Subject: Reusable food box, new design

Hello,

We sell kitchenware and want a reusable, see-through food storage box with a lid that seals. Customers will carry lunch and soup in it, freeze leftovers and reheat them. We expect to sell 300,000 a year. It is a middle-priced product: cost matters, but the box has to last for years.

It should hold at least 1.6 litres to the brim. Closed, it must stay within 245 x 180 x 90 mm to suit bags and freezer drawers, and weigh no more than 250 g empty. Closed boxes must stack without sliding off each other. Ten empty ones, lids off, must nest in a cupboard space 250 mm high.

Full of water and turned upside down, it must not leak. Fastening or releasing the lid should take one thumb and no more than 50 N at any place the user presses. The closed box must carry 200 N on its lid without damage or coming open, and survive a 1 m fall from a worktop.

It will see a freezer at -20 °C, the dishwasher, and boiling-hot food. It also goes in the microwave with the lid loosened. Everything that touches food must meet food-contact rules, and the user must be able to get at every surface that food can reach, to wash it. Nothing of ours has to fit the box, so the rim and closure are yours to choose.

A plastics moulder will make it. They can pay for hardened tools at this volume, but putting a box together must take under a minute at a bench, with no glue and no screws.

Please send us a design and tell us plainly where it falls short.

Regards,
Purchasing, kitchenware

## Design

**What the box has to withstand**

1. **Turned over, the seal load is small.** The tub holds 1.81 L, so the water that rests on the lid weighs 1.81 x 9.81 = 18 N. The seal must press harder than that all round, including where nothing holds the lid down.
2. **The stack load is large.** A full box weighs about 20 N, so 200 N is ten boxes or a packed freezer drawer. This load must not free the closure.

**A tub that nests without jamming**

3. **Size.** The closed box is 219.8 x 160.8 x 80 mm. At 1.6 L the food stands about 7 mm below the lip, so the user can close the lid without spilling.
4. **Wall lean.** The main wall is 1.5 mm thick and leans 6.5°. Nested tubs sit 15.2 mm apart, which at this lean opens 15.2 x tan 6.5° = 1.73 mm for the 1.5 mm wall. At 5° it would open only 1.33 mm, and the walls would jam.
5. **Shoulder.** Near the top the wall steps out 2 mm at 45° to a collar. In a nest this shoulder lands on the cone inside the mouth of the tub below, so the tubs rest on a stop and not on their tapers.
6. **Rim.** Above the collar a flange turns down as a 7.5 mm skirt, whose lower edge is the catch. A 1.2 mm lip stands 7.6 mm above the flange. It is 0.3 mm outside the gasket's middle, which leaves a nested collar 0.33 mm of play a side.

**Pulling the lid down with one thumb**

7. **Four flaps on the lid.** I estimate 125 N in all to squeeze the gasket by 1 mm.
   - A push-on lid with a bead round its rim has no lever. Squeezing a quarter of the seal already takes 125 / 4 = 31 N of the 50 N allowed, before the bead's snap and friction.
   - Two flaps, on the long sides only, leave about 180 mm of seal unheld at each end. Four flaps leave about 47 mm at each corner.
   - Separate clips add 1.2 million pieces a year to fit.
8. **Living hinges.** Each flap hangs on a web 0.3 mm thick and 1.5 mm long. Webs must be straight, so the flaps are 156 and 96 mm long on straight sides of 158 and 99 mm. Folding from the moulded position to latched turns a web through 136°, a surface strain of 0.3 x 2.37 / (2 x 1.5) = 24%. Unfilled polypropylene, its chains lined up by flow and first folding, can take that repeatedly. The latched web hangs in line with the hook's pull, at an average of 125 / (504 x 0.3) = 0.8 MPa.
9. **Lever and ramp.** On a long flap the free edge is 30.5 mm below the hinge and the ledge is 12.5 mm below it. The hook's ramp rises at 33° at the nose, where the gasket is slack, and at 14° near the barb, where it pushes hardest. A 1 x 1.6 mm chamfer on the skirt helps the nose under. The loose lid rests 1.4 mm high, and the hook can catch it from about 3 mm. A pad 40 mm wide and 1 mm high, on the outside of each flap below its hook, shows the thumb where to press, 16.5 to 24.5 mm below the hinge.
10. **Barb.** A barb 0.66 mm high snaps up behind the skirt. Its back slopes at 45°, so pulling the flap's edge outward cams it free. There is about 8 mm behind the middle of a long flap's edge for a fingertip.

**A soft seal that comes out for washing**

11. **Hollow silicone.** The gasket is a 4.8 mm square tube with a 0.9 mm wall, of 40 Shore A. It overlaps the lip by 1.4 mm; I expect 1.0 mm of squeeze (21%) and 0.4 mm of flex in lid and tub. A solid band at about 1.5 MPa would need at least 0.21 x 1.5 x 1.2 x 654 = 247 N, counting only the strip over the lip.
12. **Gripped, not bonded.** It is 0.3 mm wider than the groove's roof and sits behind two 0.2 mm beads. A seal moulded onto the lid could not come out for cleaning.

**Keeping it shut under a stack**

13. **Stop ribs.** Behind the flaps 22 ribs stand on the flange, 0.35 mm below the lid's edge. A loaded lid lands on them with 0.31 mm of barb still caught. If they took all 200 N evenly, each would see 9.1 N on about 1 mm², or 9 MPa.
14. **Seat.** A ridge under the tub, 152 x 93 mm, stands in a shallow seat in the 2.5 mm lid panel. It also lifts the gate mark 1.5 mm off the table.

**Materials**

15. Tub and lid are a clear freezer grade of polypropylene, light and fit for boiling food. It is dearer than a common clarified grade, and softer. My estimates of flex rest on the common grade, so tub and lid will give more and squeeze the gasket less. The hinges have to be fold-tested in the freezer grade. The polypropylene and the silicone are bought in food-contact grades. With no metal, the box can go in the microwave.

**Making**

- **Tub:** injection moulded, gated under the floor. The tool parts at the top of the skirt's chamfer, away from the lip. Upright faces have 1° of draft, and the space under the flange is over 4.6 mm wide, for a sound blade of steel.
- **Lid:** injection moulded in one shot, gated in the middle, with the flaps swung out 136°. This sets the barbs' backs along the pull with 1° of draft. Four slides form the backs of the hooks.
- **Gasket:** extruded, cut to about 654 mm, laid round a former and butt-spliced on a straight side.
- **Bought parts:** none, only the raw materials.

**Assembly**

1. Fold each flap fully a few times while the lid is warm.
2. Let tub and lid cool; check the lip for flash and warp.
3. Push the gasket, untwisted, into the upturned lid.
4. Lower the lid on the tub with its flaps out.
5. Press the four flaps down until they click. Leak-test samples.

**Check against the brief**

- **Capacity, 1.6 L:** met, 1.81 L.
- **Closed size, 245 x 180 x 90 mm:** met, 219.8 x 160.8 x 80 mm over the flaps.
- **Mass, 250 g:** met as drawn, about 215 g; to be checked with the new gasket, the vent and a panel stiffer than the 2.5 mm one drawn. The lid panel weighs 19.2 x 13.3 x 0.07 x 0.9 = 16 g more at 2.5 mm than at 1.8 mm.
- **Ten nested in 250 mm:** met, 75.1 + 9 x 15.2 = 212 mm.
- **Stacking:** met; the seat holds the foot to about 1 mm each way.
- **No leak upside down:** missed at worst, and to be tested. The corners have no latch and rely on the stiffness of the rims. The lid's sealing face may warp by 0.6 mm, and the thick panel, which cools after the rim, can add to that. After months latched, creep may cut the squeeze to 0.5 to 0.7 mm, at worst less than the warp. The gasket must be taller and thinner-walled, to squeeze further at the same force. The vent that the lid needs for the microwave must stay shut under the water.
- **50 N at the thumb:** missed near the hinge, else to be tested. I estimate 17 N to press and 37 N to pull at a long flap's edge, and up to 42 N if it is pressed just under its hook. Pressed nearer the hinge than the hook, it can pass 50 N. The raised pad is there to draw the thumb below the hook, where a long flap takes at most 17 x 30.5 / 16.5 = 31 N; users must try whether it does. The miss near the hinge stays open: unless you agree that the limit counts only from the hook down, the closure must change.
- **200 N on the lid:** missed on a warm box, else to be tested. I estimate that an unribbed panel of 1.8 mm would dish by 7 to 10 mm under a stacked foot. At 2.5 mm it is (2.5 / 1.8)³ = 2.7 times as stiff, which leaves 3 to 4 mm, for nearly twice the cooling time. The softer freezer grade dishes further, and most of all when warm, so a tall stack should not stand on a warm box. To carry 200 N warm, the panel must be made stiffer, with ribs or a higher crown. Ribs 0.1 mm low would leave only 0.21 mm of barb caught, so their height is set at the mould trial.
- **1 m fall:** to be tested. Common clarified polypropylene is brittle at -20 °C and a common tough grade is milky, so tub and lid are a clear freezer grade. A frozen box may still crack.
- **Freezer, dishwasher, hot food, microwave:** missed if the box is microwaved latched, else to be tested. There is no vent, so the flaps must be open in the microwave. Left latched, the box could burst and scald, so the lid needs a silicone vent that opens by itself and comes out for washing.
- **Food contact:** to be tested on the chosen grades.
- **Washing:** met, with a brush; the gasket pulls out by hand, but its groove and the space under the tub's flange are less than 5 mm wide.
- **Under a minute at the bench:** to be tested. There are three pieces, and the vent will add a fourth, with no glue or screws.
- **Years of use:** not shown. Hinges and barbs have to be cycled, and the gasket's squeeze measured after long latching and many washes.
- **Cost:** not costed; the price of tools, material and moulding time has to be worked out before release.

**Next**

1. Work out the gasket for the softer freezer grade, stiffen the panel to carry 200 N in it when warm, and work out the vent's opening pressure.
2. Draw the new gasket, the vent and the stiffer panel, which the model that follows still lacks.
3. Hold its release until all three are in and the miss of the 50 N limit near the hinge is settled.

design.py (build123d, millimetres) builds the pieces and their assembly, and ends with product, the parts list, where each made piece names the folder of its shop programs. Its other words: bodies: what moves as one, the first standing still; joins: how the copies of a body hold; joints: a tree, each at 0 in the pose drawn; after: joints that move first; holds_by: the pair that keeps a setting, or hand, or load; stops: copies that meet at the end of a range; order: each copy with the way it comes from, and how far; show: about six seconds of the product at work; set: formed after fitting; comes_out: pulls right out; bends: pressed aside as the other moves; limbs: a latch, tab or flap that bends as part of its piece; carries: the load of its use; yearly: how many are made in a year; spec: the ratings, loads, sizes and flows of such a product.

FILE: design.py
from math import cos, radians, sin, tan

from build123d import *


# The rim is a rounded rectangle: sections are drawn in (r, z), r outward from its four corner centres.
CORNER_X = 79
CORNER_Y = 49.5
HEIGHT = 80
WALL, DRAFT, BLEND = 1.5, 1, 0.4

# Tub: clear freezer-grade PP, 1.8 L to the brim
FOOT_L, FOOT_W, FOOT_R = 152, 93, 12  # ridge under the floor; it stands in the seat of the lid below
FOOT_H, FOOT_T, FOOT_DRAFT = 1.5, 1.1, 5
FLOOR_R, FLOOR_BLEND, LEAN = 0.3, 15, 6.5
SHOULDER_R, SHOULDER_Z = 19.5, 51
COLLAR_R, COLLAR_Z = 21.5, 53
FLANGE_Z = 67.5
SKIRT_R, SKIRT_Z = 28, 60
FLANGE_T, LIP_T, LIP_ROUND = 1.2, 1.2, 0.5
LIP_OUT = 0.3  # the lip stands outside the gasket's middle, to leave play for nesting
MOUTH_Z = (67, 68.5)  # cone that leads the lid's guide wall into the collar
SKIRT_LEAD = (1, 1.6)  # chamfer that leads the hook under the skirt
STOP_GAP, STOP_R, STOP_PITCH = 0.35, 25.7, 22  # ribs behind the flaps take a pressed lid before its barbs come free

# Lid: clear freezer-grade PP
LID_R, LID_Z, BAND_Z = 26, 73, 75
GROOVE_W = 4.5
KEEPER_R, KEEPER_H, KEEPER_Z = 0.35, 0.2, 74.2  # a ring bead on each wall of the groove keeps the gasket in
GUIDE_Z = 65  # inner wall that centres the lid in the collar
PANEL_T = 2.5  # bears a stack
PANEL, PANEL_BANK, PANEL_BLEND = (178, 128, 5, 5, 22), 40, 5  # length, width, bow of the ends and of the sides, corner
SEAT, SEAT_BANK, SEAT_BLEND = (157, 108, 3, 9, 12), 50, 1  # the same for the flat seat in its middle
PANEL_CROWN = 1900
SEAT_Z = 77

# Flaps, as latched
LONG_FLAP, SHORT_FLAP = (156, 31, 8), (96, 28.5, 9)  # length, depth, bow of the free edge
FLAP_TOP, FLAP_R, FLAP_KNEE_Z, FLAP_LEAN, FLAP_CORNER = (29.5, 67.5), 30, 62, 8, 16
FLAP_T, FLAP_BLEND = 1.6, 8
PAD_W, PAD_H, PAD_ENDS = 40, 1, (-15.2, -4.8)  # draws the thumb below the hook; its ends are measured along the wall from the knee
SHELF_W, SHELF_T = 0.5, 0.9  # strip on the lid that carries the web
WEB_T, WEB_L, WEB_LEAN, WEB_TURN = 0.3, 1.5, 60, 20  # living hinge; latched, it hangs in line with the hook's pull
HOOK_INSET, RIB_T, RIB_H = 5, 1.2, 4.5
HOOK_LEAD, HOOK_RAMP, RAMP_BLEND = (1.7, 1.1), (2, 0.5), 6  # run and rise: steep at the nose, flat where the gasket pushes hardest
HOOK_NOSE, HOOK_PLAY = 0.5, 0.1
BARB_H, BARB_BACK, BARB_ROUND = 0.7, 45, 0.4  # snaps up behind the skirt
SPREAD = 90 + BARB_BACK + DRAFT  # the flaps are moulded swung out so far, which frees the barbs from the core

# Gasket: extruded silicone, 40 Shore A, butt-spliced on the front side
GASKET_H, SPLICE_X = 4.8, 43
GASKET_WALL, GASKET_ROUND = 0.9, 1.5  # a closed square tube, wider than its groove, that fits any way round
SQUEEZE = 1.4  # the gasket is drawn free; latched, it takes 1 of this and the flex of lid and tub the rest

ROOF_Z = HEIGHT - WALL
SEAL_R = LID_R - WALL - GROOVE_W / 2
LIP_R = SEAL_R + LIP_OUT
LIP_Z = ROOF_Z - GASKET_H + SQUEEZE
FLAPS = {  # size, and the place of its side; the back flap is like the front one
    "right flap": (SHORT_FLAP, Pos(CORNER_X, 0)),
    "back flap": (LONG_FLAP, Rot(Z=90) * Pos(CORNER_Y, 0)),
    "left flap": (SHORT_FLAP, Rot(Z=180) * Pos(CORNER_X, 0)),
    "front flap": (LONG_FLAP, Rot(Z=270) * Pos(CORNER_Y, 0)),
}


def taper(length, angle=DRAFT):
    return length * tan(radians(angle))


def toward(length, angle):
    return Vector(length * cos(radians(angle)), length * sin(radians(angle)))


CATCH = Vector(SKIRT_R - WALL, SKIRT_Z)  # the skirt's inner edge
BARB_FOOT = CATCH - Vector(HOOK_PLAY, 0)
CREST = BARB_FOOT + Vector(-taper(BARB_H, 90 - BARB_BACK), BARB_H)
RAMP_FOOT = CREST - Vector(HOOK_RAMP)
NOSE = RAMP_FOOT - Vector(HOOK_LEAD)
WEB_START = Vector(LID_R + WEB_T, LID_Z + WEB_T / 2)
PIVOT = WEB_START + toward(WEB_L / 2, -WEB_LEAN)


def corners(sketch, *points):
    return [sketch.vertices().sort_by_distance(point)[0] for point in points]


def plan(r):
    with BuildSketch() as outline:
        RectangleRounded(2 * (CORNER_X + r), 2 * (CORNER_Y + r), r)
    return outline.face()


def around(section):
    """A section swept round the rim."""
    with BuildPart() as ring:
        sweep(Plane.XZ * Pos(CORNER_X, 0) * section, plan(SEAL_R).outer_wire())
    return ring.part


def make_tub():
    floor_z, under_z, mitre = FOOT_H + WALL, FLANGE_Z - FLANGE_T, taper(WALL, 22.5)
    base = (SHOULDER_R - taper(SHOULDER_Z - FOOT_H, LEAN), FOOT_H)
    base_in = (SHOULDER_R - WALL - taper(SHOULDER_Z - floor_z, LEAN), floor_z)
    step = [(SHOULDER_R, SHOULDER_Z), (COLLAR_R, COLLAR_Z)]
    step_in = [(COLLAR_R - WALL, COLLAR_Z + mitre), (SHOULDER_R - WALL + taper(mitre, LEAN), SHOULDER_Z + mitre)]
    skirt_top = (SKIRT_R - taper(FLANGE_Z - SKIRT_Z), FLANGE_Z)
    pocket = [(COLLAR_R + taper(under_z - COLLAR_Z), under_z), (CATCH.X - taper(under_z - SKIRT_Z), under_z)]
    skirt_edge = [CATCH, (SKIRT_R - SKIRT_LEAD[0], SKIRT_Z), (SKIRT_R, SKIRT_Z + SKIRT_LEAD[1])]
    lip_root = (LIP_R + LIP_T / 2 + taper(LIP_Z - FLANGE_Z), FLANGE_Z)
    lip = [(LIP_R + LIP_T / 2, LIP_Z), (LIP_R - LIP_T / 2, LIP_Z)]
    mouth = [(lip[1][0] - taper(LIP_Z - MOUTH_Z[1]), MOUTH_Z[1]), (COLLAR_R - WALL + taper(MOUTH_Z[0] - COLLAR_Z), MOUTH_Z[0])]
    with BuildSketch() as section:
        Polygon((FLOOR_R, FOOT_H), base, *step, *pocket, *skirt_edge, skirt_top, lip_root, *lip, *mouth, *step_in, base_in, (FLOOR_R, floor_z), align=None)
        fillet(corners(section, base), FLOOR_BLEND)
        fillet(corners(section, base_in), FLOOR_BLEND - WALL)
        fillet(corners(section, *step, *step_in, *mouth, skirt_top), WALL)
        fillet(corners(section, *pocket, lip_root), BLEND)
        fillet(corners(section, *lip), LIP_ROUND)
    with BuildPart() as tub:
        add(around(section.face()))
        extrude(Pos(Z=FOOT_H) * plan(FLOOR_R), WALL)
        with BuildSketch(Plane.XY.offset(FOOT_H)):
            RectangleRounded(FOOT_L, FOOT_W, FOOT_R)
            offset(amount=-FOOT_T, mode=Mode.SUBTRACT)
        extrude(amount=-FOOT_H, taper=FOOT_DRAFT)
        fillet(tub.edges(Select.LAST).filter_by(Plane.XY), BLEND)
        with BuildSketch(Plane.XY.offset(FLANGE_Z)):  # stop ribs
            for size, side in FLAPS.values():
                with Locations(side * Pos((SEAL_R + STOP_R) / 2, 0)), GridLocations(0, STOP_PITCH, 1, size[0] // STOP_PITCH):
                    RectangleRounded(STOP_R - SEAL_R, RIB_T, BLEND)
        extrude(amount=LID_Z - STOP_GAP - FLANGE_Z, taper=DRAFT)
    return tub.part


def web_end(swing):
    """Where the web ends when the flap is swung out: it bends evenly and keeps its length."""
    half = (WEB_TURN - swing) / 2
    return WEB_START + toward(WEB_L * sin(radians(half)) / radians(half), -WEB_LEAN - half)


def swung(swing):
    """Moves a latched flap's section out on its web."""
    return Pos(web_end(swing)) * Rot(Z=swing) * Pos(-web_end(0))


def flap_line():
    """The middle of a latched flap's wall: convex from the web to the knee, then leaning with the tub."""
    knee = Vector(FLAP_R, FLAP_KNEE_Z)
    with BuildLine() as line:
        TangentArc(knee, FLAP_TOP, tangent=toward(1, 90 - FLAP_LEAN))
        Line(knee, knee - toward(LONG_FLAP[1], 90 - FLAP_LEAN))
    return line.line


def flap_outline(length, depth, bow):
    ends = [(side * length / 2, LID_Z - depth + bow) for side in (-1, 1)]
    with BuildSketch(Plane.YZ.offset(FLAP_R)) as outline:
        with BuildLine():
            Polyline(ends[0], (-length / 2, HEIGHT), (length / 2, HEIGHT), ends[1])
            ThreePointArc(ends[0], (0, LID_Z - depth), ends[1])
        make_face()
        fillet(outline.vertices().group_by(Axis.Y)[0], FLAP_CORNER)
    return outline.sketch


def make_hook(length):
    """A ledge that carries the skirt, with a ramp that leads it under and a barb that snaps up behind it."""
    wall_r, stop_r, under_z = FLAP_R - FLAP_T / 2, SKIRT_R + HOOK_PLAY, NOSE.Y - HOOK_NOSE
    seat, chin, heel = Vector(wall_r, SKIRT_Z), Vector(NOSE.X, under_z), Vector(wall_r, under_z)
    stop = (FLAP_R, SKIRT_Z + RIB_H + WALL), (stop_r, SKIRT_Z + RIB_H), (stop_r, NOSE.Y)
    with BuildPart() as hook:
        with BuildSketch(Plane.XZ) as ledge:
            Polygon(seat, BARB_FOOT, CREST, RAMP_FOOT, NOSE, chin, heel, align=None)
            trace(flap_line().edges().filter_by(GeomType.LINE), FLAP_T)
            fillet(corners(ledge, seat, heel), BLEND)
            fillet(corners(ledge, CREST), BARB_ROUND)
            fillet(corners(ledge, RAMP_FOOT), RAMP_BLEND)
        extrude(amount=length / 2, both=True)
        with BuildSketch(Plane.XZ.offset(length / 2), Plane.XZ.offset(RIB_T - length / 2)):  # end ribs brace the ledge and stop the flap on the skirt
            Polygon(*stop, NOSE, chin, heel - toward(RIB_H, 90 - FLAP_LEAN), align=None)
        extrude(amount=-RIB_T)
    return hook.part


def make_flap(size):
    root, across = web_end(0), toward(WEB_T / 2, 90 - WEB_LEAN - WEB_TURN)
    with BuildPart() as flap:
        with BuildSketch(Plane.XZ) as section:
            trace(flap_line(), FLAP_T)
            inner, outer = section.vertices().sort_by(Axis.Y)[-2:]
            Polygon(root + across, root - across, inner, outer, align=None)  # flares from web to wall
            fillet(corners(section, outer), FLAP_BLEND)
        extrude(amount=size[0] / 2, both=True)
        add(make_hook(size[0] - 2 * HOOK_INSET))
        with BuildSketch(Plane.XZ):  # thumb pad, sloped to leave the mould with the flap swung out
            with Locations(Pos(FLAP_R, FLAP_KNEE_Z) * Rot(Z=-FLAP_LEAN)):
                out, (low, high) = FLAP_T / 2 + PAD_H, PAD_ENDS
                Polygon((0, low), (out, low + 1.5 * out), (out, high - 1.5 * out), (0, high), align=None)
        extrude(amount=PAD_W / 2, both=True)
        extrude(flap_outline(*size), FLAP_R, both=True, mode=Mode.INTERSECT)
    return flap.part


def web_line(swing):
    with BuildLine() as line:
        TangentArc(WEB_START, web_end(swing), tangent=toward(1, -WEB_LEAN))
    return line.line


def make_hinged_flap(size, swing):
    with BuildPart() as hinged:
        with BuildSketch(Plane.XZ) as web:
            trace(web_line(swing), WEB_T)
            with Locations((LID_R, LID_Z)):
                Rectangle(2 * SHELF_W, SHELF_T, align=(Align.CENTER, Align.MIN))
            fillet(corners(web, (LID_R + SHELF_W, LID_Z), (WEB_START.X, LID_Z)), WEB_T)
        extrude(amount=size[0] / 2, both=True)
        add(Rot(X=90) * swung(swing) * Rot(X=-90) * make_flap(size))
    return hinged.part


def bowed(length, width, end_bow, side_bow, corner, less):
    """A rectangle with bowed sides and round corners, drawn in all round by less."""
    x, y = length / 2 - less, width / 2 - less
    tips = [(sx * (x - end_bow), sy * (y - side_bow)) for sx, sy in ((1, -1), (1, 1), (-1, 1), (-1, -1))]
    with BuildSketch() as outline:
        with BuildLine():
            for k, middle in enumerate(((0, -y), (x, 0), (0, y), (-x, 0))):
                ThreePointArc(tips[k - 1], middle, tips[k])
        make_face()
        fillet(outline.vertices(), corner - less)
    return outline.face()


def make_panel(inset):
    """The crowned pillow in the middle of the lid, with its seat; inset by a wall, it is the hollow under it."""
    rise = HEIGHT - BAND_Z + 1
    with BuildPart() as panel:
        extrude(Pos(Z=BAND_Z - inset) * bowed(*PANEL, taper(inset, 45 - PANEL_BANK / 2)), rise, taper=PANEL_BANK)
        with Locations((0, 0, HEIGHT - PANEL_CROWN)):
            Sphere(PANEL_CROWN - inset, rotation=(90, 0, 0), mode=Mode.INTERSECT)
        fillet(panel.faces().filter_by(GeomType.SPHERE).edges(), PANEL_BLEND - inset)
        extrude(Pos(Z=SEAT_Z - inset) * bowed(*SEAT, -taper(inset, 45 - SEAT_BANK / 2)), rise, taper=-SEAT_BANK, mode=Mode.SUBTRACT)
        fillet(panel.faces().filter_by(GeomType.SPHERE)[0].inner_wires()[0].edges(), SEAT_BLEND)
        fillet(panel.faces().filter_by(Plane.XY).sort_by(Axis.Z)[-1].edges(), SEAT_BLEND)
    return panel.part


def make_lid(swing=0):
    groove_in, groove_out = SEAL_R - GROOVE_W / 2, SEAL_R + GROOVE_W / 2
    guide_r, under_z = groove_in - WALL, BAND_Z - PANEL_T
    band_r = guide_r - WALL
    top = [(LID_R - taper(HEIGHT - LID_Z), HEIGHT), (guide_r + taper(HEIGHT - BAND_Z), HEIGHT)]
    band = [(guide_r, BAND_Z), (band_r, BAND_Z), (band_r, under_z), (guide_r, under_z)]
    guide = [(guide_r + taper(under_z - GUIDE_Z), GUIDE_Z), (groove_in - taper(ROOF_Z - GUIDE_Z), GUIDE_Z)]
    roof = [(groove_in, ROOF_Z), (groove_out, ROOF_Z)]
    with BuildSketch() as section:
        Polygon((LID_R, LID_Z), *top, *band, *guide, *roof, (groove_out + taper(ROOF_Z - LID_Z), LID_Z), align=None)
        fillet(corners(section, *top), WALL)
        fillet(corners(section, band[0], band[-1], *guide, *roof), BLEND)
        keeper_off = GROOVE_W / 2 + taper(ROOF_Z - KEEPER_Z) + KEEPER_R - KEEPER_H
        with Locations((SEAL_R - keeper_off, KEEPER_Z), (SEAL_R + keeper_off, KEEPER_Z)):
            Circle(KEEPER_R)
    with BuildPart() as lid:
        add(around(section.face()))
        extrude(Pos(Z=under_z) * plan(band_r), PANEL_T)
        for inset, mode in ((0, Mode.ADD), (PANEL_T, Mode.SUBTRACT)):
            add(make_panel(inset), mode=mode)
            sunk = lid.faces().filter_by(Plane.XY).filter_by_position(Axis.Z, BAND_Z - inset - 0.1, BAND_Z - inset + 0.1)[0]
            fillet(sunk.inner_wires()[0].edges(), WALL + inset)
        add([side * make_hinged_flap(size, swing) for size, side in FLAPS.values()])
    return lid.part


def make_gasket():
    with BuildPart() as gasket:
        for inset, mode in ((0, Mode.ADD), (GASKET_WALL, Mode.SUBTRACT)):
            with BuildSketch(mode=Mode.PRIVATE) as section:
                with Locations((SEAL_R, ROOF_Z - GASKET_H / 2)):
                    RectangleRounded(GASKET_H - 2 * inset, GASKET_H - 2 * inset, GASKET_ROUND - inset)
            add(around(section.face()), mode=mode)
    return gasket.part


if __name__ == "__main__":
    assembly = Compound(children=[
        Location() * make_tub(),  # Tub-1
        Location() * make_lid(),  # Lid-1
        Location() * make_gasket(),  # Gasket-1
    ])

LIFT, SWING = 60, 150  # a flap folds up past its moulded place until it nears the lid's border
OPEN, SHUT = (dict.fromkeys(FLAPS, angle) for angle in (90, 0))


def limb(name, size, side):
    low, high = (COLLAR_R, -size[0] / 2 - 1, LID_Z - size[1] - 1), (FLAP_R + FLAP_T, size[0] / 2 + 1, PIVOT.Y)
    a, b, at = ((side * Pos(point)).position for point in (low, high, (PIVOT.X, 0, PIVOT.Y)))
    return {"name": name, "of": "Lid-1", "box": [list(map(min, a, b)), list(map(max, a, b))], "at": at, "axis": -side.y_axis.direction,
            "range": [0, SWING], "holds_by": ["Lid-1", "Tub-1"]}


product = {
    "name": "Food storage container, 1.8 L",
    "yearly": 300000,
    "pieces": {
        "Tub": {"folder": "tub", "material": "PP", "finish": "clear"},
        "Lid": {"folder": "lid", "material": "PP", "finish": "clear", "set": True},  # the flaps are folded on the tub, and again at every use
        "Gasket": {"folder": "gasket", "material": "silicone", "finish": "#4a62c0 rubber"},
    },
    "bodies": {"tub": ["Tub-1"], "lid": ["Lid-1", "Gasket-1"]},
    "joins": [["Gasket-1", "Lid-1", "press"]],  # pushed in by hand behind the keeper beads, and pulled out for washing
    # At 0 the gasket holds the lid up against the hooks, and a heavy load sinks it onto the stop ribs; off the lip it is free in the hand
    "joints": [{"name": "lift", "type": "slide", "on": "tub", "moves": "lid", "at": [0, 0, LIP_Z], "axis": [0, 0, 1], "range": [-STOP_GAP, LIFT],
                "comes_out": True, "after": OPEN, "holds_by": "hand"}],
    "stops": [{"joint": "lift", "at": -STOP_GAP, "between": ["Lid-1", "Tub-1"]}],
    "limbs": [limb(name, *flap) for name, flap in FLAPS.items()],
    "bends": [["Gasket-1", "Tub-1"]],  # the lip lifts the gasket's floor into its hollow, and does not pierce it
    "order": [{"put": ["Tub-1"]},
              {"group": "cover", "steps": [{"put": ["Lid-1"]}, {"put": ["Gasket-1"], "from": [0, 0, -1], "travel": LIFT}]},
              {"put": ["@cover"], "from": [0, 0, 1], "travel": LIFT}],
    "show": [{"move": OPEN, "seconds": 1.5}, {"move": {"lift": LIFT}, "seconds": 1.5}, {"move": {"lift": 0}, "seconds": 1.5}, {"move": SHUT, "seconds": 1.5}],
    "carries": [{"on": ["Lid-1"], "newtons": 200}],
    "spec": {"size": [220, 160, 80], "grams": 215, "celsius": [-20, 100], "drop_mm": 1000},
}
